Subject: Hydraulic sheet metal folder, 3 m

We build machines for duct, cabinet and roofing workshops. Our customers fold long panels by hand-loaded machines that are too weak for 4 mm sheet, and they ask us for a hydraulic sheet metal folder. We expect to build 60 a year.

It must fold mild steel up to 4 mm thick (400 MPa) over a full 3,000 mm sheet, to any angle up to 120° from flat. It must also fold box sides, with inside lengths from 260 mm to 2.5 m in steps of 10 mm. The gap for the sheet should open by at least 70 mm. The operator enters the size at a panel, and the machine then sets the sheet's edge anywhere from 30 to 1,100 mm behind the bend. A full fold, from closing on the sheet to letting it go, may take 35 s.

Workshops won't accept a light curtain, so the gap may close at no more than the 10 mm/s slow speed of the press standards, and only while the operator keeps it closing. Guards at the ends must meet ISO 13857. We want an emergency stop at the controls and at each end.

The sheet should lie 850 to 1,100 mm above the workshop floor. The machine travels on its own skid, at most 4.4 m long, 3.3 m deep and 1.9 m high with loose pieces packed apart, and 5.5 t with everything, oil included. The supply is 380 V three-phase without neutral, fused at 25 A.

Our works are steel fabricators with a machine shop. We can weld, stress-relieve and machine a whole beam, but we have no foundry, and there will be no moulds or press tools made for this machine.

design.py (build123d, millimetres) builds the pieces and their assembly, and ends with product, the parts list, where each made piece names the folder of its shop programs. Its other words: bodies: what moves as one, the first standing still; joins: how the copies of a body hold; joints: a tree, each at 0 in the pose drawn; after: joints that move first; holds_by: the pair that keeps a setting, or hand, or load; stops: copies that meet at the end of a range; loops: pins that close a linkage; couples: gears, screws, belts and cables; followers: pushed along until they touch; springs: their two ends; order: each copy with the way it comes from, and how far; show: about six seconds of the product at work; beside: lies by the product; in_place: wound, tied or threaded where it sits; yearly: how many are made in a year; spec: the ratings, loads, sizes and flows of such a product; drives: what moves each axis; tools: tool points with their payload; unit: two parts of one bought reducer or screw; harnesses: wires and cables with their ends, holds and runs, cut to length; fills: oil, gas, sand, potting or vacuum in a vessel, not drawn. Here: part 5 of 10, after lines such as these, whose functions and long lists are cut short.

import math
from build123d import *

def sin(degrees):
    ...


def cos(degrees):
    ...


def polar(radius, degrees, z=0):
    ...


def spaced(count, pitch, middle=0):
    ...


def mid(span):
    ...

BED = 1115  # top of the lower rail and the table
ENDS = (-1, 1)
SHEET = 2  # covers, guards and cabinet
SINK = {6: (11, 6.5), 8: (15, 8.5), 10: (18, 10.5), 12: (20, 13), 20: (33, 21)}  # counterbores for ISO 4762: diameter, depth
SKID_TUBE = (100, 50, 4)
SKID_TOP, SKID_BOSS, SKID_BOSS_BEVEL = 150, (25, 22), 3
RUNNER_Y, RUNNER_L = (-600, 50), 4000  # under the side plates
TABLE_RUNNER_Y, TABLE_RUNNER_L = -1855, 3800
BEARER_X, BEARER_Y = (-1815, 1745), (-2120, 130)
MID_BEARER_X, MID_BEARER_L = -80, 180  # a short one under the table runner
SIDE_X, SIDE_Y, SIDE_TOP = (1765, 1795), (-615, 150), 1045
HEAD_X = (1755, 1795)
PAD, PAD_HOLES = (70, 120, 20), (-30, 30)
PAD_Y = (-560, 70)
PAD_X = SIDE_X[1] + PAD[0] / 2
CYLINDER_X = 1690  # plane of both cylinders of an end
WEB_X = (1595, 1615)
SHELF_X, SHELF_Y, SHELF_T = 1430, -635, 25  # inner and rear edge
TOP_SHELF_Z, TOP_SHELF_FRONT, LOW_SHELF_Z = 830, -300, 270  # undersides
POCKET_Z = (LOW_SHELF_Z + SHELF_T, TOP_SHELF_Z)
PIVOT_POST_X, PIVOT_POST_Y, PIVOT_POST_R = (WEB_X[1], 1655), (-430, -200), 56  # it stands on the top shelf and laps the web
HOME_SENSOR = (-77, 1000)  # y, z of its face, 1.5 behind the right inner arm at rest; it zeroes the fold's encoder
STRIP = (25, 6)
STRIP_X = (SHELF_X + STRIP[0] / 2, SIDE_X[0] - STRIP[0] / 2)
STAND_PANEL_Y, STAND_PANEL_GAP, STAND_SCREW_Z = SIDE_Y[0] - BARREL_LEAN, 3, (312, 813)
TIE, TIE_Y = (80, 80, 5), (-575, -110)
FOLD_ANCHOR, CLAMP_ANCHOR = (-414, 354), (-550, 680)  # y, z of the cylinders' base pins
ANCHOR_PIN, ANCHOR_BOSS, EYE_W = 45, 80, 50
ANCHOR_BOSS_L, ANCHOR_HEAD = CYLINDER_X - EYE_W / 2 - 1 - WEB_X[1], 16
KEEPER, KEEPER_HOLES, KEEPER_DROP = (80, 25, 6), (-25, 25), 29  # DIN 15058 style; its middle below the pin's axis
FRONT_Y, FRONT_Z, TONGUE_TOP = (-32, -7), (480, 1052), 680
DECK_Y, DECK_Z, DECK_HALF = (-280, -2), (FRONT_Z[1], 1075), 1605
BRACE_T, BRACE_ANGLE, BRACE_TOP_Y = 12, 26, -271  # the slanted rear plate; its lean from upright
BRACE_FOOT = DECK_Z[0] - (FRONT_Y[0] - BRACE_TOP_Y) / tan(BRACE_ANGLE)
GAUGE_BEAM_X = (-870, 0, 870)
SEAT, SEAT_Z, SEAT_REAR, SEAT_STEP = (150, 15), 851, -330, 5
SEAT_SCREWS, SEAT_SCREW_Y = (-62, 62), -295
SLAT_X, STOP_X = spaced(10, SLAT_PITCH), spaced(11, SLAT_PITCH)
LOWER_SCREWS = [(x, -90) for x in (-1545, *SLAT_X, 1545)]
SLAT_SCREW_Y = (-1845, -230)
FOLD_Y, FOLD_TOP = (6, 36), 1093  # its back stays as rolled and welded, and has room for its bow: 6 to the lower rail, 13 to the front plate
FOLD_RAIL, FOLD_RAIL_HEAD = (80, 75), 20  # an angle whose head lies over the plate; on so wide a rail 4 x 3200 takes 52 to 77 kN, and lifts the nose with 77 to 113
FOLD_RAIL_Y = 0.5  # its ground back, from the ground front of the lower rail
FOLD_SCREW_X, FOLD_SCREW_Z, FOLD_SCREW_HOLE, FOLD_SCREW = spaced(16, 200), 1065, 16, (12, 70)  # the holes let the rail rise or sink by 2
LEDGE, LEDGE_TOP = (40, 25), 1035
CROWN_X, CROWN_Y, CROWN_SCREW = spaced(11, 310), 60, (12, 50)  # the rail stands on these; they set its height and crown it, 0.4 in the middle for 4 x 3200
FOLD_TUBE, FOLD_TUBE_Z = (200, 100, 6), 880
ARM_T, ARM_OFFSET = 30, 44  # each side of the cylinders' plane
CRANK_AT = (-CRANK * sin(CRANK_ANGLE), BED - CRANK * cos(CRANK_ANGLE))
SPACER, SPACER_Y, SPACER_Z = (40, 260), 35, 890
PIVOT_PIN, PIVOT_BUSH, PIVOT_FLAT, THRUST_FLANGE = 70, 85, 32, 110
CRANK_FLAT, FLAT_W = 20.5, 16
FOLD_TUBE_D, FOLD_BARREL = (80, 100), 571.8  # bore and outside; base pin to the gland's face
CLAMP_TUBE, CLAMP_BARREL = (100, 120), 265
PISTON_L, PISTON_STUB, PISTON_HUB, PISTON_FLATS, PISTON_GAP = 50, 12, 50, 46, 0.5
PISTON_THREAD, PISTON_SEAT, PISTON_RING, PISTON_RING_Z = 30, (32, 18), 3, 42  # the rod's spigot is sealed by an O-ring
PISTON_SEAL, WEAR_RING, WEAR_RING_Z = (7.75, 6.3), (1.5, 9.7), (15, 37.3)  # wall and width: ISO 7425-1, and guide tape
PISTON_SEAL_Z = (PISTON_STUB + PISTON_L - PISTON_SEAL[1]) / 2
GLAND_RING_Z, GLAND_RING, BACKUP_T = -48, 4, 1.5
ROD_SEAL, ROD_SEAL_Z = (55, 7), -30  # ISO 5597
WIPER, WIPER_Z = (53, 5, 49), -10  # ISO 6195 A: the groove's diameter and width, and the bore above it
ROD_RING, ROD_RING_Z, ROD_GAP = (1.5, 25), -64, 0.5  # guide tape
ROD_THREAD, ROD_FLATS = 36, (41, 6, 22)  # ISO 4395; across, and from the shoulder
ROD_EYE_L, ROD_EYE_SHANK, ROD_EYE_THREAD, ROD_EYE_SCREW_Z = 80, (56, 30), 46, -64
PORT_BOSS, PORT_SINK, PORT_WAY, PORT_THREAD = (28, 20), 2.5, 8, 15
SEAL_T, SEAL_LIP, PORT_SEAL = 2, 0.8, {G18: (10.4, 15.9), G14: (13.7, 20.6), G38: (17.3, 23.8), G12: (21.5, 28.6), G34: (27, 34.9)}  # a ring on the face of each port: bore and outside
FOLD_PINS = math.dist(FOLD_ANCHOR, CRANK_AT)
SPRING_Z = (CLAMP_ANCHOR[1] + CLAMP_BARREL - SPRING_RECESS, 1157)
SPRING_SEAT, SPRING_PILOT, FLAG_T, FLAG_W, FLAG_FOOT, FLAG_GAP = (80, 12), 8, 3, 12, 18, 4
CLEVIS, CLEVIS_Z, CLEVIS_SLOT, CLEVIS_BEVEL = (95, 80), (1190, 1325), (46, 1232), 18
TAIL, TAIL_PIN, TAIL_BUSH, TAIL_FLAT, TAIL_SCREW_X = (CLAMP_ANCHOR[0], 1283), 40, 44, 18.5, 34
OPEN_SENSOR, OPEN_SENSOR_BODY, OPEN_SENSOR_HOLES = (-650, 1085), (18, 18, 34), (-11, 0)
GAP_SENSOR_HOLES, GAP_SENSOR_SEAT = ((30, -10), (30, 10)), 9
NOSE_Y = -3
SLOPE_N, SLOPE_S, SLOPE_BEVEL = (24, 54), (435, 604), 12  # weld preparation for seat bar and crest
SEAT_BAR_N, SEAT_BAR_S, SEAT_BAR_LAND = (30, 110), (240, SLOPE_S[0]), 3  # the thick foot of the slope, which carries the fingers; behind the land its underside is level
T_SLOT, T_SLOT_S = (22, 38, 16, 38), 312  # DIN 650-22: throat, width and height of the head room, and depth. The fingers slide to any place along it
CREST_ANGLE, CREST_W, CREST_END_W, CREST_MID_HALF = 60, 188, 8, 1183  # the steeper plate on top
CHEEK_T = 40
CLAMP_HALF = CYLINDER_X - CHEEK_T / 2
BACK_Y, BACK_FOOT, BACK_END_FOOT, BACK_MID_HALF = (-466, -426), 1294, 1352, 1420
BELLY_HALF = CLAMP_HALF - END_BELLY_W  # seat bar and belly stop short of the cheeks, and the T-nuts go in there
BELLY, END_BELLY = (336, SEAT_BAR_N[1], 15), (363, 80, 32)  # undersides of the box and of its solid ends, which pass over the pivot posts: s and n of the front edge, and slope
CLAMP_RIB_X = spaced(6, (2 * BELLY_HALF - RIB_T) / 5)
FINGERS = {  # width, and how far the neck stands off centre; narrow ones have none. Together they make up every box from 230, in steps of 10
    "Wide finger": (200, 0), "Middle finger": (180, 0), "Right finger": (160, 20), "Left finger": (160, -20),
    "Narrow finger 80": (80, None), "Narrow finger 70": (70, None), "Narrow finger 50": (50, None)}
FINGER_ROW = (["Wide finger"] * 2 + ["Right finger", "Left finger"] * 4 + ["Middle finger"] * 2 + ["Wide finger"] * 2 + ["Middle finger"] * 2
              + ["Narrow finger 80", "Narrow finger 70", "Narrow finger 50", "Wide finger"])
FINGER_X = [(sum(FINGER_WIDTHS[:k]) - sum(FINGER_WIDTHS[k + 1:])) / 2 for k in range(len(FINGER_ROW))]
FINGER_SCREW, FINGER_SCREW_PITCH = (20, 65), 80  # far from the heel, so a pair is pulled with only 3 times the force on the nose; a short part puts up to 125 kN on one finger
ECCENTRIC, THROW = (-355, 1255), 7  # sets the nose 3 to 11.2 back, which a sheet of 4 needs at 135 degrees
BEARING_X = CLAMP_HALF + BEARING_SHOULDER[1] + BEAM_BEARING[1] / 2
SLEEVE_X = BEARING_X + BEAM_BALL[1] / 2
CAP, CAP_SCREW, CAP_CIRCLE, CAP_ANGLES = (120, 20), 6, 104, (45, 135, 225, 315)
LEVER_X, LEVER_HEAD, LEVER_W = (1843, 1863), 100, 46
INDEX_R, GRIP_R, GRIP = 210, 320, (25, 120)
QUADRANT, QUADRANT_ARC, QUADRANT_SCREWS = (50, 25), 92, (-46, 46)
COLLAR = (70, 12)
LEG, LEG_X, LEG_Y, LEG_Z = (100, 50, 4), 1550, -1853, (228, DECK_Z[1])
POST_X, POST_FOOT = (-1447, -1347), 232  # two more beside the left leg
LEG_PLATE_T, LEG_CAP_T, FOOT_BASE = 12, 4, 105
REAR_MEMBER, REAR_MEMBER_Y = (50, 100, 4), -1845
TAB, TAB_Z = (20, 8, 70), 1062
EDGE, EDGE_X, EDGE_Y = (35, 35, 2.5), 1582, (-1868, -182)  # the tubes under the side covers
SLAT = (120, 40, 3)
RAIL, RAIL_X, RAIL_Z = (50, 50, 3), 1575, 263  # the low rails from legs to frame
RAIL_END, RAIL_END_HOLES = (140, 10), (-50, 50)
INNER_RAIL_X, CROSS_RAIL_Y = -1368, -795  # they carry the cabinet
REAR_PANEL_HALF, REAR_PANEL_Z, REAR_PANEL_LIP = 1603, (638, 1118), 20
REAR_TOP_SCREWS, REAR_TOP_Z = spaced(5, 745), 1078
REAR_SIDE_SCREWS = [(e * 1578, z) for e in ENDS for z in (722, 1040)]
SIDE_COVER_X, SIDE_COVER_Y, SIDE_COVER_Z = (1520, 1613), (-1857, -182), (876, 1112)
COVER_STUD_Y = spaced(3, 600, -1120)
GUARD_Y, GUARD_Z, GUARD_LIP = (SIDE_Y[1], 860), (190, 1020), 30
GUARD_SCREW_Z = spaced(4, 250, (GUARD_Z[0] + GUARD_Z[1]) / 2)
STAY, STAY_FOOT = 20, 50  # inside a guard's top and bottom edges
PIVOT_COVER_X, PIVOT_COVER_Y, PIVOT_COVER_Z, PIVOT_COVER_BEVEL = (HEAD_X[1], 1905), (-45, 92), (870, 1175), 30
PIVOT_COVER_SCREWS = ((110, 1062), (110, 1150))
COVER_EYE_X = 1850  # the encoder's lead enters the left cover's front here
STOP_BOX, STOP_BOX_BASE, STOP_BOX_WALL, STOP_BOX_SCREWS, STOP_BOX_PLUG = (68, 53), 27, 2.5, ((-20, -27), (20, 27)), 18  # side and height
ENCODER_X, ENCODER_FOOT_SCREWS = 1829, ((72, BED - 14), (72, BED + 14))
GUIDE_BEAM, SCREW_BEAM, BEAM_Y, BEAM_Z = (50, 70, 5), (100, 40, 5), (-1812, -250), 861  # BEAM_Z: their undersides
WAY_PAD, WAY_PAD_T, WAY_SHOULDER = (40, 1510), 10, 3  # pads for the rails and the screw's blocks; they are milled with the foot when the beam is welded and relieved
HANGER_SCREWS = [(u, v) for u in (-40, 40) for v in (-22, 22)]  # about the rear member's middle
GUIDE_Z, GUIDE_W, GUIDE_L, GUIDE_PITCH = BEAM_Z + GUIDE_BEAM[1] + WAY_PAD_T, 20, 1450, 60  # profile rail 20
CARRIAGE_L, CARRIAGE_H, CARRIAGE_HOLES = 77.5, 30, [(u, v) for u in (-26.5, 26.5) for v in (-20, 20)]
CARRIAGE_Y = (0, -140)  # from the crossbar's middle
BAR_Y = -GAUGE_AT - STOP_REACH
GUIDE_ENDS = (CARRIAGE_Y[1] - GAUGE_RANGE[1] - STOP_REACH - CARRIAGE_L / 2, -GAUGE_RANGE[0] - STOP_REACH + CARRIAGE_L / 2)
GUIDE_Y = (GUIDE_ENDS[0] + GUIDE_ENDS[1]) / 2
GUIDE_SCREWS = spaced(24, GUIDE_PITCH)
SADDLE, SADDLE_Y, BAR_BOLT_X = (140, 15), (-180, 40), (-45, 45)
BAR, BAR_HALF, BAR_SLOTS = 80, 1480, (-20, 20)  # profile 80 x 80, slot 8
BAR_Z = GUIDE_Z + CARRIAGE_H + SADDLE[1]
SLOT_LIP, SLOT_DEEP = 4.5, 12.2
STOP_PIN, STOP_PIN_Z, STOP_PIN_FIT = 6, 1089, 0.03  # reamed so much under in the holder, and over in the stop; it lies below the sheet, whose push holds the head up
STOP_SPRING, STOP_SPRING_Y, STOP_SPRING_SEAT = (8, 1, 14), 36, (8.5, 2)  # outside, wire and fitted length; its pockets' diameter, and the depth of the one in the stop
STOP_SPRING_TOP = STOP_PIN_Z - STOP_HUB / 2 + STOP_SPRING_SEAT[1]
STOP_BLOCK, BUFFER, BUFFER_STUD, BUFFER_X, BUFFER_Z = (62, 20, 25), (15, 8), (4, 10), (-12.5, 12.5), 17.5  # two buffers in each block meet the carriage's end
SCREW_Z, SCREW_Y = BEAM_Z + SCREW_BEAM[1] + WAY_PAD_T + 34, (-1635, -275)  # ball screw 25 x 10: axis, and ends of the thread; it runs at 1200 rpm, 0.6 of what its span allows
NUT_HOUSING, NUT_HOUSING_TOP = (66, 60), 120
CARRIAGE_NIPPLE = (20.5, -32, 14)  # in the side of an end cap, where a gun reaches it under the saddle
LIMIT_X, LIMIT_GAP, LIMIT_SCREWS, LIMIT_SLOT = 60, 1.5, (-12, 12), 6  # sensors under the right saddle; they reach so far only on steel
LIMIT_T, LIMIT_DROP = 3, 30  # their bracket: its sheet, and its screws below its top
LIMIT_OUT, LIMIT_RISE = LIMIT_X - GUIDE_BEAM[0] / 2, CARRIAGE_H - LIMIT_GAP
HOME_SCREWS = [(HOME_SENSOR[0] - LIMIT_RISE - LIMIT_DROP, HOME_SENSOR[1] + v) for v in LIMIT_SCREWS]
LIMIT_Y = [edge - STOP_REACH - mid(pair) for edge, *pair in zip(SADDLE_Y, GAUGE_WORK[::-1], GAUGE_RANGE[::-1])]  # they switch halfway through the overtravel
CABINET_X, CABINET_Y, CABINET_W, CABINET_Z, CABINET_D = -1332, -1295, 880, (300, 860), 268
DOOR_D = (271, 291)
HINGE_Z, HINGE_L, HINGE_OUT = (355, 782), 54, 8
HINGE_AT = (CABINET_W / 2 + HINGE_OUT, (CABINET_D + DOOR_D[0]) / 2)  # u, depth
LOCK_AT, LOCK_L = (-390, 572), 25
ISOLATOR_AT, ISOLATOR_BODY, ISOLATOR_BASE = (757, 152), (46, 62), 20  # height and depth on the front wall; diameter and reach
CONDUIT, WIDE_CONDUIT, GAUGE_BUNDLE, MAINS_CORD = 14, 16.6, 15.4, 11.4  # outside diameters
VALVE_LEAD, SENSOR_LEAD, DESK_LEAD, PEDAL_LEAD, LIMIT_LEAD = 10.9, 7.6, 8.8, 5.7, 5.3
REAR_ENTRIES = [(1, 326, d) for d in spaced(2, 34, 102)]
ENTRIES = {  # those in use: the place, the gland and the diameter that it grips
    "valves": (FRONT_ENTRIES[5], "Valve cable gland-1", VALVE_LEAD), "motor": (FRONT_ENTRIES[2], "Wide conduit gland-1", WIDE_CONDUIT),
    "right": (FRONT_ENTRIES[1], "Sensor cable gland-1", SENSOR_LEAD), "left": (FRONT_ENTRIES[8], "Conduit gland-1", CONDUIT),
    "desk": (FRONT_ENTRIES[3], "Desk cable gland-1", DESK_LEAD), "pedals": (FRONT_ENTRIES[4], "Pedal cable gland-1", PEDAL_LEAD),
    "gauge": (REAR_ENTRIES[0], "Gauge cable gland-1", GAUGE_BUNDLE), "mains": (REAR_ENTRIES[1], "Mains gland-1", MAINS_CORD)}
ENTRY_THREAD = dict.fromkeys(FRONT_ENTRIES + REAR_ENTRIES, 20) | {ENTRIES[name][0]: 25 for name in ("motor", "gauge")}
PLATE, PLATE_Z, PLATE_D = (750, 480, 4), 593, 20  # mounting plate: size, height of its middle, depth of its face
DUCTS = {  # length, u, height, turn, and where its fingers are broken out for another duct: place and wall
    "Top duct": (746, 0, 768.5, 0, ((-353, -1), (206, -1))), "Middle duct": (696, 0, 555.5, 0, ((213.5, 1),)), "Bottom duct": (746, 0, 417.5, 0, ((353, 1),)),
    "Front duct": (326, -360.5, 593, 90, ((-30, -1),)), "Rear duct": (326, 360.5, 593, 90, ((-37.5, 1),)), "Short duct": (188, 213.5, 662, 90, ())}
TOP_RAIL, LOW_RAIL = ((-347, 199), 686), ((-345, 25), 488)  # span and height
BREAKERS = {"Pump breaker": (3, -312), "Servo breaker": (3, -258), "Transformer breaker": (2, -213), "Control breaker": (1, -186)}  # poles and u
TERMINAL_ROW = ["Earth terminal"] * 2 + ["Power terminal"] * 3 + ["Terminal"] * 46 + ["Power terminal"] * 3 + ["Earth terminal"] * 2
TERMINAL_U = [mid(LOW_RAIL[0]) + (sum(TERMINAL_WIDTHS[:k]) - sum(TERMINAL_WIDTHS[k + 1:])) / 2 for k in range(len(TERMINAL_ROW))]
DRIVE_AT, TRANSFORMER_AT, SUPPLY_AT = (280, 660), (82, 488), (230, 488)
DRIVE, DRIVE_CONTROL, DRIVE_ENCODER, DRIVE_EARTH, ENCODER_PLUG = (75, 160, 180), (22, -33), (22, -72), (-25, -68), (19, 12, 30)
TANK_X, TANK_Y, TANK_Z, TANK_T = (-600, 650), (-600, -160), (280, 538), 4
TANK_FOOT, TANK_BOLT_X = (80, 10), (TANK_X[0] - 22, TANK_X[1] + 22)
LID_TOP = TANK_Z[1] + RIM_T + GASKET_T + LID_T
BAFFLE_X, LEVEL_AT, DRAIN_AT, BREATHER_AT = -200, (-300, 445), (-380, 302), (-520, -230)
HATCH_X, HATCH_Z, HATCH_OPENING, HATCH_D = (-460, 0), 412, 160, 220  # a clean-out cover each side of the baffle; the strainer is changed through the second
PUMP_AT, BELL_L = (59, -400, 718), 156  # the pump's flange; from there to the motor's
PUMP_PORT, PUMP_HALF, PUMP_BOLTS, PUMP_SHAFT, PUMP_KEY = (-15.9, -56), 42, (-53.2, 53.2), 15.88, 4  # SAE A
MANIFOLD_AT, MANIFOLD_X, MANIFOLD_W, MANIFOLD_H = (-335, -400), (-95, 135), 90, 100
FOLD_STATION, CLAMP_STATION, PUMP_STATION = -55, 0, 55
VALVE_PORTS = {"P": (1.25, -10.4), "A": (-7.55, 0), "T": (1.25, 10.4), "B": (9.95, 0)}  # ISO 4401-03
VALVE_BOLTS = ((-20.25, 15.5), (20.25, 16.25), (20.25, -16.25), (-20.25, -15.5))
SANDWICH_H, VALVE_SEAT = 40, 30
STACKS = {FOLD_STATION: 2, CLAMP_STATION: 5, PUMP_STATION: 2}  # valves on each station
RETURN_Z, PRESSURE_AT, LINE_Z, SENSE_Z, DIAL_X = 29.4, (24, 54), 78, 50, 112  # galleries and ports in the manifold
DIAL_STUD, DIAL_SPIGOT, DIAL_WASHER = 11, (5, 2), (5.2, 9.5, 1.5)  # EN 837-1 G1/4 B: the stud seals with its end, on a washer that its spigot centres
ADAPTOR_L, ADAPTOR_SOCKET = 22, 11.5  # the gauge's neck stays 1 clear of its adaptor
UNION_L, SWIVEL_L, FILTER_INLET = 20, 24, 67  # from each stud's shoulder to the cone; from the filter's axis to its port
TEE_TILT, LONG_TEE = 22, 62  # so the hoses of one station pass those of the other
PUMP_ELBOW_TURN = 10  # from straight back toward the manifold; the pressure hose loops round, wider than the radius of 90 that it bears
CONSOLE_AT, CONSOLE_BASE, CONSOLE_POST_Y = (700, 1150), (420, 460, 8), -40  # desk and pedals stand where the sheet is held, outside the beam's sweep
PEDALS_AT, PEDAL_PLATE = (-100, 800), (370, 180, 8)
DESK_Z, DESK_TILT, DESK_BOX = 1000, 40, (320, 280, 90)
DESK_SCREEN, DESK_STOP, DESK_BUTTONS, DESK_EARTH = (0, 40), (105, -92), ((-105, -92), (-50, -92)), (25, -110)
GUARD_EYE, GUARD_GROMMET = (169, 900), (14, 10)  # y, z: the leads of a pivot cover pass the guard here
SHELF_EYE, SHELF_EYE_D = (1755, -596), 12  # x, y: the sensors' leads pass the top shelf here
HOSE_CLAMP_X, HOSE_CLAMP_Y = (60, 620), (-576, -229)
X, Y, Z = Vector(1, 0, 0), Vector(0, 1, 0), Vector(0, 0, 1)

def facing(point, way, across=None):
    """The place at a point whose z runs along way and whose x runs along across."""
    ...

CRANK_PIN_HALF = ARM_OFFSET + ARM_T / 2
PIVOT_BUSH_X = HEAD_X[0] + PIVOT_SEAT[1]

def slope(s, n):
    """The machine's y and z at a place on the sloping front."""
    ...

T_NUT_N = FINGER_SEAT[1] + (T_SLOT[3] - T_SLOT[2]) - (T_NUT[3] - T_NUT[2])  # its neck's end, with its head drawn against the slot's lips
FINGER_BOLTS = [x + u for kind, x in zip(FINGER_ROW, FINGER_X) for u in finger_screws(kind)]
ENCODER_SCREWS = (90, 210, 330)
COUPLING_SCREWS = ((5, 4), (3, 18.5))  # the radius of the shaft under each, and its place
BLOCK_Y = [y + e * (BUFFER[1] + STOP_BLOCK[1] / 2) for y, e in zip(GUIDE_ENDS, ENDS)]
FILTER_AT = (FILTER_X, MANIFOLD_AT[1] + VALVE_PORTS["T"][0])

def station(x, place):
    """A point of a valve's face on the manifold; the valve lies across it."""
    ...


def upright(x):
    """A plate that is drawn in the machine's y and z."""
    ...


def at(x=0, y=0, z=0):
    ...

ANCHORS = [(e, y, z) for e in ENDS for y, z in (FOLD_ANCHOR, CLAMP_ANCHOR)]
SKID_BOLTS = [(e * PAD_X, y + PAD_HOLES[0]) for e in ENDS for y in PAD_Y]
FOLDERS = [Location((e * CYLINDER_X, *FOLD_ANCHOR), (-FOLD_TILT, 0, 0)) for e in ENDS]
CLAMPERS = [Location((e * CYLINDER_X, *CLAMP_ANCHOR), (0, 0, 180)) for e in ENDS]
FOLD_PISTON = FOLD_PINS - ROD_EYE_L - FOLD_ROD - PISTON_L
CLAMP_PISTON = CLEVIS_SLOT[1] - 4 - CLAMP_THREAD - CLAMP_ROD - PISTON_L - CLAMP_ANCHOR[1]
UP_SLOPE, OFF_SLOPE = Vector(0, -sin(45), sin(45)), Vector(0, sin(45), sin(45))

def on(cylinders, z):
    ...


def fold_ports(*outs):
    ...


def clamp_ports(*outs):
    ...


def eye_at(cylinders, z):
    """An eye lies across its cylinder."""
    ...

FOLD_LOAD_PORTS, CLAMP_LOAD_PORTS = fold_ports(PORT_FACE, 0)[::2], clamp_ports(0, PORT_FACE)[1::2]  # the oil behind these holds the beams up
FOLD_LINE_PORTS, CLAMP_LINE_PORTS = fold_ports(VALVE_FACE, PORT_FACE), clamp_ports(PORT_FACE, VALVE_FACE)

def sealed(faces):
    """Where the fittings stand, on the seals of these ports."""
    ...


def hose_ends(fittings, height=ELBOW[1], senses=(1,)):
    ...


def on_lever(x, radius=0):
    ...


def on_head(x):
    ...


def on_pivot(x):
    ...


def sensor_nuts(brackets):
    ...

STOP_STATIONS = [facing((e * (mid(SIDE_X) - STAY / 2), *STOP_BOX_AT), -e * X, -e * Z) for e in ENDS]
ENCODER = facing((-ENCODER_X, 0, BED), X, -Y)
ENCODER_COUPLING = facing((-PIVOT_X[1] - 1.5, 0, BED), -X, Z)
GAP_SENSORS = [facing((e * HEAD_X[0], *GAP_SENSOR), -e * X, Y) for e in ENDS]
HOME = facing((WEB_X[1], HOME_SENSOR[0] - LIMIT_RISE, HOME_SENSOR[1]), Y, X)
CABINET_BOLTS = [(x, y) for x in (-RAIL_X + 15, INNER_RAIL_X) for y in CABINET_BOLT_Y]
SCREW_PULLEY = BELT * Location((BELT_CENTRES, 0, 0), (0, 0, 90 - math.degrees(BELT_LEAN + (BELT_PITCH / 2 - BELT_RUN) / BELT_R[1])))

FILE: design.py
SPINDLE = facing((0, SCREW_Y[0], SCREW_Z), Y, Plane(SCREW_PULLEY).x_dir)
BALL_NUT = facing((0, BAR_Y - NUT_HOUSING[1] / 2, SCREW_Z), Y, X)
GUIDE_X = GAUGE_BEAM_X[::2]
CARRIAGES = [at(x, BAR_Y + y, GUIDE_Z) for x in GUIDE_X for y in CARRIAGE_Y]
BAR_BOLTS = [(x + u, BAR_Y + v) for x in GAUGE_BEAM_X for u in BAR_BOLT_X for v in BAR_SLOTS]
LIMITS = [at(GUIDE_X[1] - LIMIT_X, y, GUIDE_Z) for y in LIMIT_Y]

CABINET = facing((CABINET_X, CABINET_Y, 0), -X, -Y)
BOARD = CABINET * at(z=PLATE_D)
ISOLATOR = CABINET * facing((-CABINET_W / 2, *ISOLATOR_AT), -X, Y)
LOCK = CABINET * at(*LOCK_AT, DOOR_D[1])
HINGES = [CABINET * at(HINGE_AT[0], z, HINGE_AT[1]) for z in HINGE_Z]


def on_rail(rail, places):
    return [BOARD * at(u, rail[1]) for u in places]


def terminal_places(name):
    return on_rail(LOW_RAIL, [u for kind, u in zip(TERMINAL_ROW, TERMINAL_U) if kind == name])


def breaker_place(name):
    return on_rail(TOP_RAIL, BREAKERS[name][1:])


def on_drive(u, v, out=0):
    return BOARD * at(DRIVE_AT[0] + u, DRIVE_AT[1] + v, DRIVE[2] + out)


def ducts(name):
    length, u, z, turn, windows = DUCTS[name]
    return [BOARD * Location((u, z, 0), (0, 0, turn))]


def entry_place(entry):
    """On the outer face of the cabinet's front or rear wall."""
    wall, z, depth = entry
    return CABINET * facing((wall * CABINET_W / 2, z, depth), wall * X, Y)


def glands(name):
    return [entry_place(entry) for entry, copy, d in ENTRIES.values() if copy.startswith(name)]


def inside_entry(entry):
    return entry_place(entry) * facing((0, 0, -SHEET), -Z, X)


def gland_nuts(size):
    return [inside_entry(entry) for entry in REAR_ENTRIES if ENTRY_THREAD[entry] == size]


PUMP = facing(PUMP_AT, X, Y)
MOTOR = facing((PUMP_AT[0] + BELL_L, *PUMP_AT[1:]), -X, -Z)
COUPLING = MOTOR * at(z=35)
MANIFOLD = at(*MANIFOLD_AT, LID_TOP)
TANK = at(mid(TANK_X), mid(TANK_Y), TANK_Z[0])
FOLD_OUTLETS, CLAMP_OUTLETS = ([MANIFOLD * facing((x, e * MANIFOLD_W / 2, LINE_Z), e * Y, (cos(tilt), 0, sin(tilt))) for e in ENDS] for x, tilt in ((FOLD_STATION, 0), (CLAMP_STATION, TEE_TILT)))
PRESSURE_PORTS = [PUMP * facing((PUMP_PORT[0], PUMP_HALF, PUMP_PORT[1]), Y, (-cos(PUMP_ELBOW_TURN), 0, -sin(PUMP_ELBOW_TURN))), MANIFOLD * facing((MANIFOLD_X[1], *PRESSURE_AT), X, Z)]
FOLD_TEES, CLAMP_TEES, PRESSURE_ELBOWS = map(sealed, (FOLD_OUTLETS, CLAMP_OUTLETS, PRESSURE_PORTS))
GALLERY_PORTS = [MANIFOLD * facing((station(x, VALVE_PORTS["P"])[0], MANIFOLD_W / 2, PRESSURE_AT[1]), Y) for x in STACKS]
DIAL_PORT, TRANSMITTER_PORT = MANIFOLD * at(DIAL_X, PRESSURE_AT[0], MANIFOLD_H), MANIFOLD * facing((CLAMP_STATION, -MANIFOLD_W / 2, SENSE_Z), -Y, X)
DIAL_SEAT = DIAL_PORT * at(z=SEAL_T + ADAPTOR_L - ADAPTOR_SOCKET)
DIAL = DIAL_SEAT * at(z=DIAL_WASHER[2] + DIAL_STUD)
RETURN_PORT, FILTER_PORT = MANIFOLD * facing((MANIFOLD_X[0], VALVE_PORTS["T"][0], RETURN_Z), -X, Y), at(*FILTER_AT, LID_TOP) * facing((FILTER_INLET, 0, RETURN_Z), X, Y)
DRAIN_PORT = facing((TANK_X[1] + PORT_BOSS[1], *DRAIN_AT), X)
HATCHES = [facing((x, TANK_Y[0], HATCH_Z), -Y, X) for x in HATCH_X]
VALVE_RINGS = [(x, level, port) for x, valves in STACKS.items() for level in range(valves) for port in VALVE_PORTS.values()]
CONSOLE = at(*CONSOLE_AT)
DESK_BACK = CONSOLE * facing((0, CONSOLE_POST_Y, DESK_Z), (0, sin(DESK_TILT), cos(DESK_TILT)), -X)
DESK = DESK_BACK * at(z=DESK_BOX[2])
PEDALS = facing((*PEDALS_AT, PEDAL_PLATE[2]), Z, -X)


def stack(x, level):
    return MANIFOLD * Location((x, 0, MANIFOLD_H + level * SANDWICH_H), (0, 0, 90))


def valve_screws(x, level):
    return [stack(x, level) * at(*b, VALVE_SEAT) for b in VALVE_BOLTS]


def tank_wall_at(x):
    return facing((x, mid(TANK_Y), TANK_Z[0]), X, Y)


def cab(u, z, depth):
    return (CABINET * at(u, z, depth)).position


def end_mounts(e):
    """From an end's bottom shelf forward, round the side plate and up inside the guard."""
    n = (3 + e) // 2
    return [(f"Bottom shelf-{n}", (e * 1742, -190, POCKET_Z[0]), Z, Y), (f"Side plate-{n}", (e * SIDE_X[0], 60, 320), -e * X, Y),
            *[(f"Guard-{n}", (e * (SIDE_X[1] - SHEET), GUARD_EYE[0], z), -e * X, Z) for z in (520, 770)]]


TIE_BACK, MEMBER_FOOT, POST_SIDE = TIE_Y[0] - TIE[0] / 2, LEG_Z[1] - REAR_MEMBER[1], POST_X[1] + LEG[0] / 2
MOUNTS = {  # for each bundle its diameter and its tie mounts: the copy that carries one, its place, the way it faces and the way of the bundle
    "motor": (WIDE_CONDUIT, [*[("Tie-1", (x, TIE_BACK, 243), -Y, X) for x in spaced(4, 520, -380)], ("Tank shell-1", (560, TANK_Y[0], 440), -Y, Z)]),
    "valves": (VALVE_LEAD, [*[("Tie-1", (x, TIE_Y[0], LOW_SHELF_Z), Z, X) for x in (-1150, -780)], ("Tank lid-1", (-560, TIE_Y[0], LID_TOP), Z, X)]),
    "right": (SENSOR_LEAD, [("Tie-1", (x, TIE_BACK, 214), -Y, X) for x in spaced(6, 480)]),
    "right shelf": (5, [("Bottom shelf-2", (1520, -565, POCKET_Z[0]), Z, X)]),
    "left shelf": (CONDUIT, [("Bottom shelf-1", (-1648, -590, POCKET_Z[0]), Z, Y - 2 * X)]),
    "left cover": (8, end_mounts(-1)), "right cover": (4, end_mounts(1)),
    **{f"{side} stop": (4, [(f"Guard stay-{3 + e}", (e * mid(SIDE_X), y, GUARD_Z[1] - SHEET - STAY), -Z, Y) for y in (290, 550)]) for e, side in zip(ENDS, ("left", "right"))},
    **{f"{side} open": (4.5, [(f"Side plate-{(3 + e) // 2}", (e * SIDE_X[0], SHELF_EYE[1] + 2, z), -e * X, Z) for z in (470, 760)]) for e, side in zip(ENDS, ("left", "right"))},
    **{f"{side} gap": (4.5, [(f"{side.title()} head plate-1", (e * HEAD_X[0], -495, 1070), -e * X, 3 * Y + 2 * Z)]) for e, side in zip(ENDS, ("left", "right"))},
    "home": (4.5, [("Side plate-2", (SIDE_X[0], y, HOME_SENSOR[1]), -X, Y) for y in (-500, -280)]),
    "front limit": (LIMIT_LEAD, [("Guide beam-2", (GUIDE_X[1] - GUIDE_BEAM[0] / 2, y, 885), -X, -Y) for y in spaced(4, -370, -1005)]),
    "limits": (2 * LIMIT_LEAD, [("Rear member-1", (x, REAR_MEMBER_Y, MEMBER_FOOT), -Z, -X) for x in (600, 250)]),
    "gauge": (GAUGE_BUNDLE, [*[("Rear member-1", (x, REAR_MEMBER_Y, MEMBER_FOOT), -Z, -X) for x in spaced(3, -500, -650)], *[("Post-2", (POST_SIDE, -1850, z), X, -Z) for z in (800, 520)]]),
    "drive": (11, [("Cabinet shell-1", cab(CABINET_W / 2 - SHEET, 480, 150), Y, Z)]),
    "door": (4, [("Cabinet shell-1", cab(CABINET_W / 2 - SHEET, 402, 238), Y, Z)]),
    "desk": (DESK_LEAD, [("Console base-1", (CONSOLE_AT[0], CONSOLE_AT[1] - 210, CONSOLE_BASE[2]), Z, Y)]),
}
ALL_MOUNTS = [(f"{name} tie {k + 1}", d, *mount) for name, (d, mounts) in MOUNTS.items() for k, mount in enumerate(mounts)]
HOSE_CLAMPS = [(x, y) for y in HOSE_CLAMP_Y for x in HOSE_CLAMP_X]
EARTHS = {  # the copy that carries each earth stud, and its place; the wire leaves along x
    "frame": ("Bottom shelf-1", facing((-1712, -492, POCKET_Z[0]), Z, -Y)), "desk earth": ("Desk-1", DESK * facing((*DESK_EARTH, -SHEET), -Z, Y)),
    "cable earth": ("Cabinet shell-1", CABINET * facing((-400, 490, SHEET), Z, -Y)),
    "cabinet": ("Cabinet shell-1", CABINET * facing((400, 490, SHEET), Z, -Y)), "door": ("Door-1", CABINET * facing((360, 520, DOOR_D[1] - SHEET), -Z, -Y))}

PLACES = {
    # Skid
    "Bearer": [at(x, mid(BEARER_Y), SKID_TUBE[0] / 2) for x in BEARER_X],
    "Middle bearer": [at(MID_BEARER_X, TABLE_RUNNER_Y, SKID_TUBE[0] / 2)],
    "Runner": [facing((0, y, SKID_TOP - SKID_TUBE[1] / 2), Z, way) for y, way in zip(RUNNER_Y, (X, -X))],
    "Table runner": [at(0, TABLE_RUNNER_Y, SKID_TOP - SKID_TUBE[1] / 2)],
    "Skid bolt": [at(x, y, SKID_TOP + PAD[2]) for x, y in SKID_BOLTS],
    "Skid boss": [at(x, y, SKID_TOP) for x, y in SKID_BOLTS],
    # Frame
    "Side plate": [upright(e * mid(SIDE_X)) for e in ENDS],
    "Left head plate": [upright(-mid(HEAD_X))],
    "Right head plate": [upright(mid(HEAD_X))],
    "Foot pad": [at(e * PAD_X, y, SKID_TOP) for e in ENDS for y in PAD_Y],
    "Web": [upright(e * mid(WEB_X)) for e in ENDS],
    "Pivot post": [upright(e * mid(PIVOT_POST_X)) for e in ENDS],
    "Top shelf": [facing((e * CYLINDER_X, 0, TOP_SHELF_Z + SHELF_T / 2), e * Z, e * X) for e in ENDS],
    "Bottom shelf": [facing((e * CYLINDER_X, 0, LOW_SHELF_Z + SHELF_T / 2), e * Z, e * X) for e in ENDS],
    "Panel strip": [facing((e * x, STAND_PANEL_Y + SHEET + STRIP[1] / 2, mid(POCKET_Z)), -Y, X) for e in ENDS for x in STRIP_X],
    "Tie": [at(0, y, LOW_SHELF_Z - TIE[1] / 2) for y in TIE_Y],
    "Tie nut": [at(x, y, LOW_SHELF_Z) for x in TANK_BOLT_X for y in TIE_Y],
    "Inner anchor boss": [facing((e * WEB_X[1], y, z), e * X) for e, y, z in ANCHORS],
    "Outer anchor boss": [facing((e * SIDE_X[0], y, z), -e * X) for e, y, z in ANCHORS],
    "Front plate": [facing((0, FRONT_Y[1], 0), -Y, X)],
    "Deck": [at(z=DECK_Z[0])],
    "Brace": [Location((0, FRONT_Y[0], BRACE_FOOT), (90 + BRACE_ANGLE, 0, 0))],
    "Lower rib": [upright(x) for x in GAUGE_BEAM_X],
    "Gauge seat": [at(x, 0, SEAT_Z) for x in GAUGE_BEAM_X],
    "Seat gusset": [upright(x) for x in GAUGE_BEAM_X],
    "Lower rail": [at(z=BED)],
    "Lower rail screw": [at(x, y, BED - SINK[12][1]) for x, y in LOWER_SCREWS],
    "Anchor pin": [facing((e * WEB_X[0], y, z), -e * X, -Z) for e, y, z in ANCHORS],
    "Anchor nipple": [facing((e * (WEB_X[0] - ANCHOR_HEAD), y, z), -e * X) for e, y, z in ANCHORS],
    "Keeper": [facing((e * WEB_X[0], y, z - KEEPER_DROP), -e * X, Y) for e, y, z in ANCHORS],
    "Keeper screw": [facing((e * (WEB_X[0] - KEEPER[2]), y + u, z - KEEPER_DROP), -e * X) for e, y, z in ANCHORS for u in KEEPER_HOLES],
    "Stand panel": [facing((e * CYLINDER_X, STAND_PANEL_Y + SHEET / 2, 0), -e * Y, e * X) for e in ENDS],
    "Stand panel screw": [facing((e * x, STAND_PANEL_Y, z), -Y) for e in ENDS for x in STRIP_X for z in STAND_SCREW_Z],
    # Folding beam
    "Folding plate": [at(z=BED)],
    "Folding tube": [at(0, FOLD_Y[1] + FOLD_TUBE[0] / 2, FOLD_TUBE_Z)],
    "Crowning ledge": [at(0, FOLD_Y[1], LEDGE_TOP)],
    "Crowning screw": [facing((x, CROWN_Y, BED - FOLD_RAIL[1] - CROWN_SCREW[1]), -Z, X) for x in CROWN_X],
    "Crowning nut": [facing((x, CROWN_Y, LEDGE_TOP - LEDGE[1]), -Z, X) for x in CROWN_X],
    "Inner arm": [facing((e * (CYLINDER_X - ARM_OFFSET), 0, BED), X, Y) for e in ENDS],
    "Outer arm": [facing((e * (CYLINDER_X + ARM_OFFSET), 0, BED), X, Y) for e in ENDS],
    "Arm spacer": [at(e * CYLINDER_X, SPACER_Y, SPACER_Z) for e in ENDS],
    "Folding rail": [at(0, FOLD_RAIL_Y, BED)],
    "Folding rail screw, thread lock": [facing((x, FOLD_RAIL_Y + FOLD_RAIL[0], FOLD_SCREW_Z), Y) for x in FOLD_SCREW_X],
    "Pivot bush": [facing((e * PIVOT_BUSH_X, 0, BED), e * X, Y) for e in ENDS],
    "Pivot shims": [facing((e * (CYLINDER_X + CRANK_PIN_HALF), 0, BED), e * X) for e in ENDS],
    "Pivot pin": [facing((e * CYLINDER_X, 0, BED), e * X, Z) for e in ENDS],
    "Pivot set screw": [at(e * CYLINDER_X + u * ARM_OFFSET, 0, BED + PIVOT_FLAT + 35) for e in ENDS for u in ENDS],
    "Pivot nipple": [facing((e * mid(HEAD_X), SIDE_Y[1], BED), Y) for e in ENDS],
    "Crank pin": [facing((e * CYLINDER_X, *CRANK_AT), e * X, -Y) for e in ENDS],
    "Crank nipple": [facing((e * (CYLINDER_X - CRANK_PIN_HALF), *CRANK_AT), -e * X) for e in ENDS],
    "Crank set screw": [facing((e * CYLINDER_X + u * ARM_OFFSET, CRANK_AT[0] - CRANK_FLAT - 25, CRANK_AT[1]), -Y) for e in ENDS for u in ENDS],
    # Folding cylinders
    "Folding cap": FOLDERS,
    "Folding base eye": eye_at(FOLDERS, 0),
    "Folding barrel": FOLDERS,
    "Folding port": fold_ports(0, 0),
    "Folding port seal": FOLD_LOAD_PORTS,
    "Folding burst valve": sealed(FOLD_LOAD_PORTS),
    "Folding elbow seal": FOLD_LINE_PORTS,
    "Folding elbow": sealed(FOLD_LINE_PORTS),
    "Folding elbow nut": sealed(FOLD_LINE_PORTS),
    "Folding hose end": hose_ends(sealed(FOLD_LINE_PORTS)),
    "Folding base bush": [facing((e * CYLINDER_X - EYE_W / 2, *FOLD_ANCHOR), X) for e in ENDS],
    "Folding gland": on(FOLDERS, FOLD_BARREL),
    "Folding gland ring": on(FOLDERS, FOLD_BARREL + GLAND_RING_Z),
    "Folding back-up ring": on(FOLDERS, FOLD_BARREL + GLAND_RING_Z + 0.65 * GLAND_RING),
    "Folding rod seal": on(FOLDERS, FOLD_BARREL + ROD_SEAL_Z),
    "Folding wiper": on(FOLDERS, FOLD_BARREL + WIPER_Z),
    "Folding rod guide ring": on(FOLDERS, FOLD_BARREL + ROD_RING_Z + 0.1),
    "Folding piston": on(FOLDERS, FOLD_PISTON),
    "Folding piston seal": on(FOLDERS, FOLD_PISTON + PISTON_SEAL_Z),
    "Folding piston guide ring": [c * at(z=FOLD_PISTON + z + 0.1) for c in FOLDERS for z in WEAR_RING_Z],
    "Folding piston O-ring": on(FOLDERS, FOLD_PISTON + PISTON_RING_Z),
    "Folding rod": on(FOLDERS, FOLD_PISTON + PISTON_L),
    "Folding piston screw": [c * facing((PISTON_THREAD / 2 + 8, 0, FOLD_PISTON + PISTON_STUB / 2), X) for c in FOLDERS],
    "Rod eye": eye_at(FOLDERS, FOLD_PINS),
    "Rod eye bush": [facing((e * CYLINDER_X - EYE_W / 2, *CRANK_AT), X) for e in ENDS],

    "Rod eye screw": [c * facing((0, -ROD_THREAD / 2 - 10, FOLD_PINS + ROD_EYE_SCREW_Z), -Y) for c in FOLDERS],
    # Clamping cylinders
    "Clamping cap": CLAMPERS,
    "Clamping base eye": eye_at(CLAMPERS, 0),
    "Clamping barrel": CLAMPERS,
    "Clamping port": clamp_ports(0, 0),
    "Clamping port seal": CLAMP_LOAD_PORTS,
    "Clamping burst valve": sealed(CLAMP_LOAD_PORTS),
    "Clamping elbow seal": CLAMP_LINE_PORTS,
    "Clamping elbow": sealed(CLAMP_LINE_PORTS),
    "Clamping elbow nut": sealed(CLAMP_LINE_PORTS),
    "Clamping hose end": hose_ends(sealed(CLAMP_LINE_PORTS)),
    "Clamping base bush": [facing((e * CYLINDER_X - EYE_W / 2, *CLAMP_ANCHOR), X) for e in ENDS],
    "Clamping gland": on(CLAMPERS, CLAMP_BARREL),
    "Clamping gland ring": on(CLAMPERS, CLAMP_BARREL + GLAND_RING_Z),
    "Clamping back-up ring": on(CLAMPERS, CLAMP_BARREL + GLAND_RING_Z + 0.65 * GLAND_RING),
    "Clamping rod seal": on(CLAMPERS, CLAMP_BARREL + ROD_SEAL_Z),
    "Clamping wiper": on(CLAMPERS, CLAMP_BARREL + WIPER_Z),
    "Clamping rod guide ring": on(CLAMPERS, CLAMP_BARREL + ROD_RING_Z + 0.1),
    "Clamping piston": on(CLAMPERS, CLAMP_PISTON),
    "Clamping piston seal": on(CLAMPERS, CLAMP_PISTON + PISTON_SEAL_Z),
    "Clamping piston guide ring": [c * at(z=CLAMP_PISTON + z + 0.1) for c in CLAMPERS for z in WEAR_RING_Z],
    "Clamping piston O-ring": on(CLAMPERS, CLAMP_PISTON + PISTON_RING_Z),
    "Clamping rod": on(CLAMPERS, CLAMP_PISTON + PISTON_L),
    "Clamping piston screw": [c * facing((PISTON_THREAD / 2 + 8, 0, CLAMP_PISTON + PISTON_STUB / 2), X) for c in CLAMPERS],
    "Clamp spring": [at(e * CYLINDER_X, TAIL[0], SPRING_Z[0]) for e in ENDS],
    "Spring seat": [at(e * CYLINDER_X, TAIL[0], SPRING_Z[1]) for e in ENDS],
    "Sensor flag": [facing((e * CYLINDER_X, TAIL[0], CLEVIS_Z[0] - FLAG_T), Z, (e * (HEAD_X[0] - OPEN_SENSOR_BODY[0] / 2 - CYLINDER_X), OPEN_SENSOR[0] - TAIL[0], 0)) for e in ENDS],
    "Rod lock nut": [at(e * CYLINDER_X, TAIL[0], SPRING_Z[1] + SPRING_SEAT[1]) for e in ENDS],
    "Clevis": [at(e * CYLINDER_X, *TAIL) for e in ENDS],
    "Tail pin": [facing((e * CYLINDER_X, *TAIL), e * X, Y) for e in ENDS],
    "Tail nipple": [facing((e * (CYLINDER_X - CLEVIS[0] / 2), *TAIL), -e * X) for e in ENDS],
    "Tail set screw": [facing((e * CYLINDER_X + u * TAIL_SCREW_X, TAIL[0] + TAIL_FLAT + 20, TAIL[1]), Y) for e in ENDS for u in ENDS],
    "Open sensor": [facing((e * HEAD_X[0], *OPEN_SENSOR), -e * X, -e * Y) for e in ENDS],
    "Open sensor screw": [facing((e * (HEAD_X[0] - OPEN_SENSOR_BODY[1]), OPEN_SENSOR[0], OPEN_SENSOR[1] + v), -e * X) for e in ENDS for v in OPEN_SENSOR_HOLES],
    "Gap sensor": GAP_SENSORS,
    "Gap sensor screw": [p * at(*hole, GAP_SENSOR_SEAT) for p in GAP_SENSORS for hole in GAP_SENSOR_HOLES],
    # Clamping beam
    "Sloping plate": [facing((0, *slope(0, SLOPE_N[0])), -OFF_SLOPE, X)],
    "Seat bar": [facing((0, *slope(0, SEAT_BAR_N[0])), -OFF_SLOPE, X)],
    "Crest plate": [facing((0, *slope(SLOPE_S[1], SLOPE_N[0])), (0, -sin(CREST_ANGLE), -cos(CREST_ANGLE)), X)],
    "Back plate": [facing((0, BACK_Y[1], 0), -Y, X)],
    "Belly plate": [Location((0, *slope(*BELLY[:2])), (180 - BELLY[2], 0, 0))],
    "Belly end": [upright(e * mid((BELLY_HALF, CLAMP_HALF))) for e in ENDS],
    "Clamping rib": [upright(x) for x in CLAMP_RIB_X],
    "Left cheek": [upright(-CYLINDER_X)],
    "Right cheek": [upright(CYLINDER_X)],
    "Cheek boss": on_pivot(CLAMP_HALF + CHEEK_T),
    "Beam bearing": on_pivot(BEARING_X),
    "Beam bearing ball": on_pivot(BEARING_X),
    "Pivot sleeve": on_pivot(SLEEVE_X),
    "Tail bush": [facing((e * (CLAMP_HALF + CHEEK_T), *TAIL), -e * X) for e in ENDS],
    **{kind: [facing((x, NOSE_Y, BED), -OFF_SLOPE, X) for other, x in zip(FINGER_ROW, FINGER_X) if other == kind] for kind in FINGERS},
    "Finger nut": [facing((x, *slope(T_SLOT_S, T_NUT_N)), -OFF_SLOPE, X) for x in FINGER_BOLTS],
    "Finger screw": [facing((x, *slope(T_SLOT_S, SINK[FINGER_SCREW[0]][1])), OFF_SLOPE) for x in FINGER_BOLTS],
    # Nose setting
    "Journal bush": [facing((e * HEAD_X[1], *ECCENTRIC), -e * X) for e in ENDS],
    "Spigot bush": [facing((e * PIVOT_POST_X[1], *ECCENTRIC), -e * X) for e in ENDS],
    "Eccentric": on_lever(HEAD_X[0]),
    "Eccentric cap": on_head(HEAD_X[1]),
    "Eccentric cap screw": [p * Location(polar(CAP_CIRCLE / 2, a)) for p in on_head(HEAD_X[1] + CAP[1] - SINK[CAP_SCREW][1]) for a in CAP_ANGLES],
    "Quadrant": on_head(HEAD_X[1]),
    "Quadrant screw": [p * Location(polar(INDEX_R, a)) for p in on_head(HEAD_X[1] + QUADRANT[1] - SINK[10][1]) for a in QUADRANT_SCREWS],
    "Lever": on_lever(LEVER_X[0]),
    "Collar": on_lever(LEVER_X[1]),
    "Collar screw": on_lever(LEVER_X[1] + COLLAR[1]),
    "Grip": on_lever(LEVER_X[1], GRIP_R),
    "Plunger body": on_lever(LEVER_X[1], INDEX_R),
    "Plunger pin": on_lever(LEVER_X[1], INDEX_R),
    # Table
    "Left leg": [at(-LEG_X, LEG_Y)],
    "Right leg": [at(LEG_X, LEG_Y)],
    "Post": [at(x, LEG_Y, POST_FOOT) for x in POST_X],
    "Leg plate": [at(e * LEG_X, LEG_Y, LEG_Z[0] - LEG_PLATE_T) for e in ENDS],
    "Leg cap": [at(e * LEG_X, LEG_Y, LEG_Z[1]) for e in ENDS],
    "Levelling foot": [at(e * LEG_X, LEG_Y, SKID_TOP) for e in ENDS],
    "Foot nut": [facing((e * LEG_X, LEG_Y, LEG_Z[0] - LEG_PLATE_T), -Z) for e in ENDS],
    "Rear member": [at(0, REAR_MEMBER_Y, LEG_Z[1] - REAR_MEMBER[1] / 2)],
    "Panel tab": [at(x, REAR_MEMBER_Y - (REAR_MEMBER[0] + TAB[1]) / 2, TAB_Z) for x in REAR_TOP_SCREWS],
    "Edge tube": [at(e * EDGE_X, mid(EDGE_Y), LEG_Z[1] + EDGE[1] / 2) for e in ENDS],
    "Edge tube screw": [at(e * EDGE_X, SLAT_SCREW_Y[1], LEG_Z[1] + EDGE[2]) for e in ENDS],
    "Low rail": [facing((e * RAIL_X, LEG_Y + LEG[1] / 2, RAIL_Z), Y, X) for e in ENDS],
    "Inner rail": [facing((INNER_RAIL_X, LEG_Y + LEG[1] / 2, RAIL_Z), Y, X)],
    "Inner rail plug": [facing((INNER_RAIL_X, CROSS_RAIL_Y + RAIL[0] / 2, RAIL_Z), Y, X)],
    "Cross rail": [facing((RAIL[0] / 2 - RAIL_X, CROSS_RAIL_Y, RAIL_Z), X, Y)],
    "Rail end": [facing((e * RAIL_X, SHELF_Y, RAIL_Z), -Y, X) for e in ENDS],
    "Rail end bolt": [facing((e * (RAIL_X + u), SHELF_Y - RAIL_END[1], LOW_SHELF_Z + SHELF_T / 2), -Y) for e in ENDS for u in RAIL_END_HOLES],
    "Cabinet pad": [at(x, y, RAIL_Z + RAIL[1] / 2) for x, y in CABINET_BOLTS],
    "Slat": [at(x, mid(EDGE_Y), BED - SLAT[1] / 2) for x in SLAT_X],
    "Slat screw": [at(x, y, LEG_Z[1] + SLAT[2]) for x in SLAT_X for y in SLAT_SCREW_Y],
    "Slat nut": [at(x, SLAT_SCREW_Y[0], LEG_Z[1]) for x in SLAT_X],
    # Covers and guards
    "Rear panel": [facing((0, LEG_Y - LEG[1] / 2 - SHEET, mid(REAR_PANEL_Z)), Y, X)],
    "Stiffener": [at(0, LEG_Y - LEG[1] / 2, REAR_PANEL_Z[0] + SHEET)],
    "Rear panel screw": [facing((x, LEG_Y - LEG[1] / 2 - SHEET, REAR_TOP_Z), -Y) for x in REAR_TOP_SCREWS],
    "Leg screw": [facing((x, LEG_Y - LEG[1] / 2 - SHEET, z), -Y) for x, z in REAR_SIDE_SCREWS],
    "Leg nut": [facing((x, LEG_Y - LEG[1] / 2, z), -Y) for x, z in REAR_SIDE_SCREWS],
    "Left side cover": [at(-SIDE_COVER_X[1], 0, SIDE_COVER_Z[1])],
    "Right side cover": [at(SIDE_COVER_X[1], 0, SIDE_COVER_Z[1])],
    "Cover stud": [facing((e * EDGE_X, y, SIDE_COVER_Z[1]), -Z) for e in ENDS for y in COVER_STUD_Y],
    "Hexagon nut": [facing((e * EDGE_X, y, LEG_Z[1] + EDGE[1] - EDGE[2]), -Z) for e in ENDS for y in COVER_STUD_Y],
    "Guard": [facing((e * SIDE_X[1], mid(GUARD_Y), mid(GUARD_Z)), -e * X, Y) for e in ENDS],
    "Guard screw": [facing((e * mid(SIDE_X), SIDE_Y[1] + SHEET, z), Y) for e in ENDS for z in GUARD_SCREW_Z[1:-1]],
    "Guard stay": [facing((e * mid(SIDE_X), SIDE_Y[1] + SHEET, z - k * SHEET), -k * X, Y) for e in ENDS for k, z in zip(ENDS, GUARD_Z)],
    "Stay screw": [facing((e * mid(SIDE_X), SIDE_Y[1] + SHEET + STAY, GUARD_SCREW_Z[k]), Y) for e in ENDS for k in (0, -1)],
    "Pivot cover": [facing((e * PIVOT_COVER_X[0], mid(PIVOT_COVER_Y), 0), Z, e * X) for e in ENDS],
    "Pivot cover back": [facing((e * PIVOT_COVER_X[0], PIVOT_COVER_Y[0] + SHEET / 2, 0), -e * Y, e * X) for e in ENDS],
    "Left pivot cover front": [at(-PIVOT_COVER_X[0], PIVOT_COVER_Y[1])],
    "Right pivot cover front": [at(PIVOT_COVER_X[0], PIVOT_COVER_Y[1])],
    "Pivot cover screw": [facing((e * (PIVOT_COVER_X[0] + SHEET), y, z), e * X) for e in ENDS for y, z in PIVOT_COVER_SCREWS],
    "Pivot cover grommet": [facing((-COVER_EYE_X, PIVOT_COVER_Y[1], GUARD_EYE[1]), Y)],
    "Stop plate": STOP_STATIONS,
    "Stop station base": STOP_STATIONS,
    "Stop station screw": [p * at(u, v, STOP_BOX_WALL) for p in STOP_STATIONS for u, v in STOP_BOX_SCREWS],
    "Stop station lid": on(STOP_STATIONS, STOP_BOX[1]),
    "Stop station head": on(STOP_STATIONS, STOP_BOX[1]),
    "Stop button body": [DESK * at(*DESK_STOP)],
    "Stop button head": [DESK * at(*DESK_STOP)],
    "Stop button contacts": [DESK * at(*DESK_STOP)],
    "Encoder bracket": [facing((-HEAD_X[1], 0, BED), -X, Y)],
    "Encoder bracket screw": [facing((-HEAD_X[1] - SHEET, y, z), -X) for y, z in ENCODER_FOOT_SCREWS],
    "Encoder housing": [ENCODER],
    "Encoder shaft": [ENCODER],
    "Encoder screw": [ENCODER * Location(polar(15, a, SHEET)) for a in ENCODER_SCREWS],
    "Encoder coupling": [ENCODER_COUPLING],
    "Coupling screw": [ENCODER_COUPLING * facing((r + 5, 0, z), X) for r, z in COUPLING_SCREWS],
    "Home bracket": [HOME],
    "Home bracket screw": [facing((WEB_X[1] + LIMIT_T, y, z), X) for y, z in HOME_SCREWS],
    "Home sensor": [HOME * at(LIMIT_OUT, 0, LIMIT_RISE)],
    "Home sensor nut": sensor_nuts([HOME * at(LIMIT_OUT)]),
    # Back gauge
    "Guide beam": [at(x, 0, BEAM_Z + GUIDE_BEAM[1] / 2) for x in GUIDE_X],
    "Screw beam": [at(0, 0, BEAM_Z + SCREW_BEAM[1] / 2)],
    "Guide pad": [at(x, GUIDE_Y, GUIDE_Z) for x in GUIDE_X],
    "Fixed pad": [at(z=BEAM_Z + SCREW_BEAM[1] + WAY_PAD_T)],
    "Free pad": [at(z=BEAM_Z + SCREW_BEAM[1] + WAY_PAD_T)],
    "Guide beam plug": [facing((x, BEAM_Y[1], BEAM_Z + GUIDE_BEAM[1] / 2), Y, X) for x in GUIDE_X],
    "Screw beam plug": [facing((0, BEAM_Y[1], BEAM_Z + SCREW_BEAM[1] / 2), Y, X)],
    "Beam foot": [at(x, SEAT_SCREW_Y, SEAT_Z) for x in GAUGE_BEAM_X],
    "Beam foot screw": [at(x + u, SEAT_SCREW_Y, BEAM_Z) for x in GAUGE_BEAM_X for u in SEAT_SCREWS],
    "Hanger": [facing((x, BEAM_Y[0], LEG_Z[1] - REAR_MEMBER[1] / 2), -Y, X) for x in GAUGE_BEAM_X],
    "Hanger screw": [facing((x + u, BEAM_Y[0], LEG_Z[1] - REAR_MEMBER[1] / 2 + v), Y) for x in GAUGE_BEAM_X for u, v in HANGER_SCREWS],
    "Hanger nut": [facing((x + u, REAR_MEMBER_Y + REAR_MEMBER[0] / 2, LEG_Z[1] - REAR_MEMBER[1] / 2 + v), Y) for x in GAUGE_BEAM_X for u, v in HANGER_SCREWS],
    "Guide": [at(x, GUIDE_Y, GUIDE_Z) for x in GUIDE_X],
    "Guide screw": [at(x, GUIDE_Y + y, GUIDE_Z + 9) for x in GUIDE_X for y in GUIDE_SCREWS],
    "Carriage": CARRIAGES,
    "Carriage nipple": [p * facing(CARRIAGE_NIPPLE, X, Z) for p in CARRIAGES],
    "Stop block": [at(x, y, GUIDE_Z) for x in GUIDE_X for y in BLOCK_Y],
    "Stop block screw": [at(x, y, GUIDE_Z + STOP_BLOCK[2] - SINK[8][1]) for x in GUIDE_X for y in BLOCK_Y],
    "Buffer": [facing((x + u, y + e * BUFFER[1], GUIDE_Z + BUFFER_Z), -e * Y) for x in GUIDE_X for y, e in zip(GUIDE_ENDS, ENDS) for u in BUFFER_X],
    "Saddle": [at(x, BAR_Y, GUIDE_Z + CARRIAGE_H) for x in GUIDE_X],
    "Saddle screw": [at(x + u, BAR_Y + y + v, BAR_Z - SINK[6][1]) for x in GUIDE_X for y in CARRIAGE_Y for u, v in CARRIAGE_HOLES],
    "Crossbar": [at(0, BAR_Y, BAR_Z + BAR / 2)],
    "Saddle strip": [facing((x, BAR_Y + v, BAR_Z + SLOT_LIP), -Z, X) for x in GAUGE_BEAM_X for v in BAR_SLOTS],
    "Crossbar screw": [facing((x, y, BAR_Z - SADDLE[1]), -Z) for x, y in BAR_BOLTS],
    "Holder strip": [at(0, BAR_Y + BAR_SLOTS[0], BAR_Z + BAR - SLOT_LIP)],
    "Stop holder": [at(x, BAR_Y, BAR_Z + BAR) for x in STOP_X],
    "Gauge stop": [at(x, BAR_Y, STOP_PIN_Z) for x in STOP_X],
    "Stop pin": [facing((x, BAR_Y, STOP_PIN_Z), X) for x in STOP_X],
    "Stop spring": [at(x, BAR_Y + STOP_SPRING_Y, STOP_SPRING_TOP - STOP_SPRING[2]) for x in STOP_X],
